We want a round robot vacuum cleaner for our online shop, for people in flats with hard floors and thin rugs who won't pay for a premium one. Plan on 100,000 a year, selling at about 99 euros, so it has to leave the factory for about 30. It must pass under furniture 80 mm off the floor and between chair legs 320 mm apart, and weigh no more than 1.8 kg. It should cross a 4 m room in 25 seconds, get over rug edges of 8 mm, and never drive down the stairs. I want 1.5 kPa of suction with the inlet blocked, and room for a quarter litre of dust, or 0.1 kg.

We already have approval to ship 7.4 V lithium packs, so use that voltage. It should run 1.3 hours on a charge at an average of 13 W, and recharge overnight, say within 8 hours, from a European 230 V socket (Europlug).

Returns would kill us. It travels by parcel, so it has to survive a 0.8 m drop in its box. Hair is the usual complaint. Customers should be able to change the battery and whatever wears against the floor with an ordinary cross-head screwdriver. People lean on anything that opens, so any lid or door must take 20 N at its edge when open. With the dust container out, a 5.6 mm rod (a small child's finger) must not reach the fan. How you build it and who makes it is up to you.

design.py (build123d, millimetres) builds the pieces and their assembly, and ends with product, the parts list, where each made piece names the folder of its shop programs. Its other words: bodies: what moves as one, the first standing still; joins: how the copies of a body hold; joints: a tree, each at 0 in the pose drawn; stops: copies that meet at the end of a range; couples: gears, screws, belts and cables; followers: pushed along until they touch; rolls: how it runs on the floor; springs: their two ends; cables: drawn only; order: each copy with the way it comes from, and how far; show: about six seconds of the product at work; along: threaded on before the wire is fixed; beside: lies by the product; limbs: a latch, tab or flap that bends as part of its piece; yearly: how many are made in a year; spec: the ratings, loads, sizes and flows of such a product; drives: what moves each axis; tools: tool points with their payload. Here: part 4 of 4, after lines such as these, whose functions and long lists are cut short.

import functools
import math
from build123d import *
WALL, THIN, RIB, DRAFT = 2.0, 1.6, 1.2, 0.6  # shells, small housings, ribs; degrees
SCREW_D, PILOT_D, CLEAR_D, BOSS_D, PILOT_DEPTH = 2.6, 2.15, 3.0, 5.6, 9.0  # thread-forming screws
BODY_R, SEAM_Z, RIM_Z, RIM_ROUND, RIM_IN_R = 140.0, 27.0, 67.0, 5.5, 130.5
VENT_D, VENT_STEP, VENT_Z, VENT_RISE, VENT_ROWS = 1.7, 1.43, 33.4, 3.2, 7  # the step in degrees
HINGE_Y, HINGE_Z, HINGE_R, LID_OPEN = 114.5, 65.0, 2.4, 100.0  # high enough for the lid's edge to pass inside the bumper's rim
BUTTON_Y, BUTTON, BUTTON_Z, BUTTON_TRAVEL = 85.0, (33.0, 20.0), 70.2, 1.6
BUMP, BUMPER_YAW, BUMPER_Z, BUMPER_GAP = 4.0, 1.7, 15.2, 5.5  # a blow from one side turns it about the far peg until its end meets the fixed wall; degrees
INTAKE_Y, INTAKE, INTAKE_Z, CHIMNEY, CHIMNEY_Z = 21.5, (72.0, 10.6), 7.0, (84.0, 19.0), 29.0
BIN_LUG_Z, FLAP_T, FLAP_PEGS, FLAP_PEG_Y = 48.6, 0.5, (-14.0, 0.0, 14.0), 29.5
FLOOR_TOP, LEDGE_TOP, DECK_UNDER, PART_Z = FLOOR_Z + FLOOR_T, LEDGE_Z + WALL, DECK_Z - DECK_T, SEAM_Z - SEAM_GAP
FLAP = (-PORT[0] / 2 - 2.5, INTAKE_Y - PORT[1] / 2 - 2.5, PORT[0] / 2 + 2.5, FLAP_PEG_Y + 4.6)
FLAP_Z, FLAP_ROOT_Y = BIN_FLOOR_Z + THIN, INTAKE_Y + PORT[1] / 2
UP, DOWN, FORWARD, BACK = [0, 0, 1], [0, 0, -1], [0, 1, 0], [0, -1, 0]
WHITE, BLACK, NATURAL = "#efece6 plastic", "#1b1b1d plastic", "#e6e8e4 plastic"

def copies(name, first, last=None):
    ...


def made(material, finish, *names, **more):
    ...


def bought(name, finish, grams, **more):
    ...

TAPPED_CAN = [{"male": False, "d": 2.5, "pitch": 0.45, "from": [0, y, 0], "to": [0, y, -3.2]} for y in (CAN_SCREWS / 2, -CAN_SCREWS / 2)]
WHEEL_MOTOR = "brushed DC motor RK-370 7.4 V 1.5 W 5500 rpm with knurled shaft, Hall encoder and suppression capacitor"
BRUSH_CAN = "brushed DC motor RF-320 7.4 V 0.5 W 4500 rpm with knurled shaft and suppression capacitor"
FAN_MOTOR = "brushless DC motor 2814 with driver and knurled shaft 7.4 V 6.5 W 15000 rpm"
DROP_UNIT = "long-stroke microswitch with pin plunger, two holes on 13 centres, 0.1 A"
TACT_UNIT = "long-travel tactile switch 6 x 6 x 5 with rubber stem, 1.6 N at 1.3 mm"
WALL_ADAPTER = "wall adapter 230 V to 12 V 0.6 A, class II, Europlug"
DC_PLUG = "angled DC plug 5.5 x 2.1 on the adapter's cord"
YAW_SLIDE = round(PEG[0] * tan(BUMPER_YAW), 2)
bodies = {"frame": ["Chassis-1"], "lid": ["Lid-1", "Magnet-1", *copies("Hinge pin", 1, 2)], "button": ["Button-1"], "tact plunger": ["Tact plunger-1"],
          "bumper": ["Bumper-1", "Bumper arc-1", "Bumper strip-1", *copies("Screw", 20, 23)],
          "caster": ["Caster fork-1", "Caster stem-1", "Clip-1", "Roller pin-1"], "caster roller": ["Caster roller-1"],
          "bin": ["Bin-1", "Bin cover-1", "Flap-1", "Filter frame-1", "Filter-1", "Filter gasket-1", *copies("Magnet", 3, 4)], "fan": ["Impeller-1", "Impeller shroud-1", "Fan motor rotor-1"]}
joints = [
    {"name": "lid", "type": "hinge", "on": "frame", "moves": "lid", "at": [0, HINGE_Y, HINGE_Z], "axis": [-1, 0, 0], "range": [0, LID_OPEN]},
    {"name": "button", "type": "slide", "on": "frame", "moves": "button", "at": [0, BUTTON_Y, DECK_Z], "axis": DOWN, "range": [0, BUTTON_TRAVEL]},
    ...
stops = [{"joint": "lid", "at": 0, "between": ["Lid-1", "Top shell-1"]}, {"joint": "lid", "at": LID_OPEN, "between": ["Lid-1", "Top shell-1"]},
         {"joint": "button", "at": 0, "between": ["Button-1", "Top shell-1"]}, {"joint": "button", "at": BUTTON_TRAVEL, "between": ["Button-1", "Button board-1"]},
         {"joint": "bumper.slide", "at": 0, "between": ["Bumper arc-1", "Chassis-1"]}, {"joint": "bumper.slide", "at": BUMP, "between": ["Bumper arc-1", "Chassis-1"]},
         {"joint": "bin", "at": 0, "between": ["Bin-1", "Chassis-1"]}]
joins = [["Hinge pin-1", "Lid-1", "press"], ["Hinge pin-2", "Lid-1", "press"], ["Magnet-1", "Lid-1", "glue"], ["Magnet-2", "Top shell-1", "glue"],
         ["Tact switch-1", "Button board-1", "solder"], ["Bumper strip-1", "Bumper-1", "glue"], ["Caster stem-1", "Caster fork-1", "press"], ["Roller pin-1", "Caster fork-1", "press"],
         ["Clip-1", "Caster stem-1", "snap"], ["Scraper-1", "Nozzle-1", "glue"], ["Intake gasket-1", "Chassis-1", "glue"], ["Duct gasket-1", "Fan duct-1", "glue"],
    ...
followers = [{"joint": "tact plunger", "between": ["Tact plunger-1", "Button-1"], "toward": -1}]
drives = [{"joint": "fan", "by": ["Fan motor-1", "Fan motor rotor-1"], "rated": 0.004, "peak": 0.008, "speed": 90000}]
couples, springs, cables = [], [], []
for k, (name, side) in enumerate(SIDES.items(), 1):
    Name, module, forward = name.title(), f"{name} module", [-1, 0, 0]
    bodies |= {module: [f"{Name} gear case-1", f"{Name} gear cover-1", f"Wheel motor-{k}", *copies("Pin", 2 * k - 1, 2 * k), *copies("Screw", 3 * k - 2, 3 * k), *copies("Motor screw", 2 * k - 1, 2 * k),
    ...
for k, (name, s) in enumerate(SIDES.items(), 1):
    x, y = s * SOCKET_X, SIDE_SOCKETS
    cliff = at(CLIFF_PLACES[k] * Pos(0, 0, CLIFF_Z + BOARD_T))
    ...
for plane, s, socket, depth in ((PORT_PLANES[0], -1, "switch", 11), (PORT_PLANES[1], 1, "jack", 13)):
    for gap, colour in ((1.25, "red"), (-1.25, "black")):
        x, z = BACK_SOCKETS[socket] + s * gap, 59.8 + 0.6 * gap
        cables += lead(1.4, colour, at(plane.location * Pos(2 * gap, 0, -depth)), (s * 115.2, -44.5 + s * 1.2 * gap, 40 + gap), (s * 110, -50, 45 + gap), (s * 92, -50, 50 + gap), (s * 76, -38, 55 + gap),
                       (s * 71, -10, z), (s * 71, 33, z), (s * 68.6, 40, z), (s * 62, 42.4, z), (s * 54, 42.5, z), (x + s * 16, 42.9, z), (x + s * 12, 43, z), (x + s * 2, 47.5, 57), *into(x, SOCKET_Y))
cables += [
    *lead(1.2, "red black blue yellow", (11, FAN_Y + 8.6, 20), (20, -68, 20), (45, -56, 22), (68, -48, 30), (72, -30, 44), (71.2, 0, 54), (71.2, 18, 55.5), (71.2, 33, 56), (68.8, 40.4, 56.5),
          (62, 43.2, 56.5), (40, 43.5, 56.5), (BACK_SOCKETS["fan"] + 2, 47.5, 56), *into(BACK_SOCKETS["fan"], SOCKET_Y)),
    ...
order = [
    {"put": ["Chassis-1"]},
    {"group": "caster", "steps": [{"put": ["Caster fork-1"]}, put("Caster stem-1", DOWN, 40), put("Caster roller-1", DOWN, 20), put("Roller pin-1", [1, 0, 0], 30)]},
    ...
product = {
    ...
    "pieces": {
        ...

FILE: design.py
        **made("PA6", BLACK, "Wheel hub"),
        **made("PA6-GF30", BLACK, "Right brush case", "Left brush case", "Right brush cover", "Left brush cover"),
        **made("PA6-GF30", BLACK, "Right gear case", "Left gear case", "Right gear cover", "Left gear cover", "Right pivot cap", "Left pivot cap"),
        **made("brass C360", "brass", "Pinion"),
        **made("cold-heading steel C10C", "nickel", "Axle", "Caster stem"),
        **made("stainless steel 304", "stainless steel", "Wheel spring", "Lever spring"),
        **made("TPE", "#2e2e30 rubber", "Tyre"),
        **made("rubber EPDM", "dark grey rubber", "Bumper strip", "Scraper", "Flap"),
        **made("foam", "black foam", "Intake gasket", "Duct gasket", "Outlet gasket", "Filter gasket", "Exhaust foam", "Battery pad"),
        **made("felt", "grey felt", "Felt washer"),
        **made("FR4", "green", "Main board", "Button board", "Cliff board"),
        "Screw": {"bought": "TAPPING 2.6x8"}, "Long screw": {"bought": "TAPPING 2.6x10"}, "Switch screw": {"bought": "TAPPING 2.6x12"},
        "Motor screw": {"bought": "ISO7045 M2.5x4"},  # ordered with a nylon locking patch, which isn't drawn
        "Flange screw": bought("thread-forming screw 2.6 x 8 with 8 mm flange", "zinc steel", 0.7, material="steel", threads=[{"male": True, "d": SCREW_D, "pitch": -1.17, "from": [0, 0, 0], "to": [0, 0, -8]}]),
        "Pin": {"bought": "ISO2338 2x12"}, "Clip": {"bought": "DIN6799 3.2"}, "Magnet": {"bought": "MAGNET 6x2"},
        "Hinge pin": bought("pin 2.5 x 24, knurled over 5 mm at one end", "steel", 0.9, material="steel"),
        "Roller pin": bought("pin 2 x 16, knurled over 3 mm at one end", "steel", 0.4, material="steel"),
        "Charging jack": {"bought": "JACK 5.5x2.1"}, "Jack nut": {"bought": "ISO4035 M8x1"},
        "Power switch": bought("snap-in rocker switch KCD11, 3 A", "black plastic", 2, material="PA6"),
        "Wheel motor": bought(WHEEL_MOTOR, "zinc steel", 38, threads=TAPPED_CAN), "Wheel motor rotor": bought(WHEEL_MOTOR, "steel", 18),
        "Brush motor": bought(BRUSH_CAN, "zinc steel", 22, threads=TAPPED_CAN), "Brush motor rotor": bought(BRUSH_CAN, "steel", 10),
        "Fan motor": bought(FAN_MOTOR, "zinc steel", 28, threads=TAPPED_CAN), "Fan motor rotor": bought(FAN_MOTOR, "steel", 11),
        "Drop switch": bought(DROP_UNIT, "black plastic", 0.7), "Drop plunger": bought(DROP_UNIT, "red plastic", 0.05),
        "Tact switch": bought(TACT_UNIT, "steel", 0.25), "Tact plunger": bought(TACT_UNIT, "black plastic", 0.05),
        "Bumper sensor": bought("slotted optical switch ITR9608", "black plastic", 0.8),
        "Battery": bought("lithium-ion battery 2S1P 18650 7.4 V 2.6 Ah with protection circuit and thermistor", "blue plastic", 100),
        "Battery connector": bought("keyed wire-to-wire plug and socket, 3-way, 2.5 pitch, 3 A", "white plastic", 1.2, material="PA6"),
        "Filter": bought("pleated HEPA filter element 72 x 42 x 7", "white", 4, material="paper"),
        "Grommet": bought("rubber grommet 10 x 4.6", "black rubber", 0.35, material="rubber"),
        "Bristle tuft": bought("tuft of 0.2 mm nylon bristles", "dark grey plastic", 0.15, material="PA6", flexible=True),
        "Adapter": bought(WALL_ADAPTER, "#232325 plastic", 62), "Adapter pin": bought(WALL_ADAPTER, "nickel", 1),
        "Barrel plug": bought(DC_PLUG, "black plastic", 3), "Plug barrel": bought(DC_PLUG, "nickel", 1)},
    "bodies": bodies, "joins": joins, "joints": joints, "stops": stops, "couples": couples, "followers": followers, "springs": springs, "drives": drives, "cables": cables, "order": order,
    "rolls": {"along": FORWARD, "wheels": [["right wheel", "Tyre-1"], ["left wheel", "Tyre-2"], ["caster roller", "Caster roller-1"]]},
    "limbs": [{"name": "flap", "of": "Flap-1", "box": [[FLAP[0] - 1, FLAP[1] - 1, FLAP_Z - 1], [FLAP[2] + 1, FLAP_ROOT_Y, FLAP_Z + 2]], "at": [0, FLAP_ROOT_Y, FLAP_Z + FLAP_T], "axis": [-1, 0, 0], "range": [0, 50]}],
    "beside": ["Adapter-1", *copies("Adapter pin", 1, 2)],
    "tools": [{"on": "Bin-1", "at": [0, -10, FLOOR_TOP + THIN], "payload_kg": 0.1}],
    "show": [{"move": {"button": BUTTON_TRAVEL}, "seconds": 0.3},
             {"move": {"button": 0, "flap": 40, "roll": 300, "right brush": 1080, "left brush": 1080, "fan": 7200}, "seconds": 1.8, "steady": True},
             {"move": {"bumper.slide": YAW_SLIDE}, "seconds": 0.1}, {"move": {"bumper.turn": BUMPER_YAW}, "seconds": 0.15}, {"move": {"bumper.slide": BUMP, "bumper.turn": 0}, "seconds": 0.15},
             {"move": {"bumper.slide": 0, "roll": 150, "caster swivel": 180, "right brush": 1800, "left brush": 1800, "fan": 12000}, "seconds": 1.2, "steady": True},
             {"move": {"flap": 0, "lid": LID_OPEN}, "seconds": 1.2}, {"move": {"bin": 60}, "seconds": 1.2}],
    "spec": {"grams": 1500, "volts": 7.4, "watts": 13, "run_hours": 1.3,
             "flows": [{"of": "air", "bar": 0.015, "in": [0, INTAKE_Y, INTAKE_Z + 1], "out": [0, -BODY_R + 5, VENT_Z + VENT_RISE], "open": {"flap": 50}, "bore": 4}]},
}
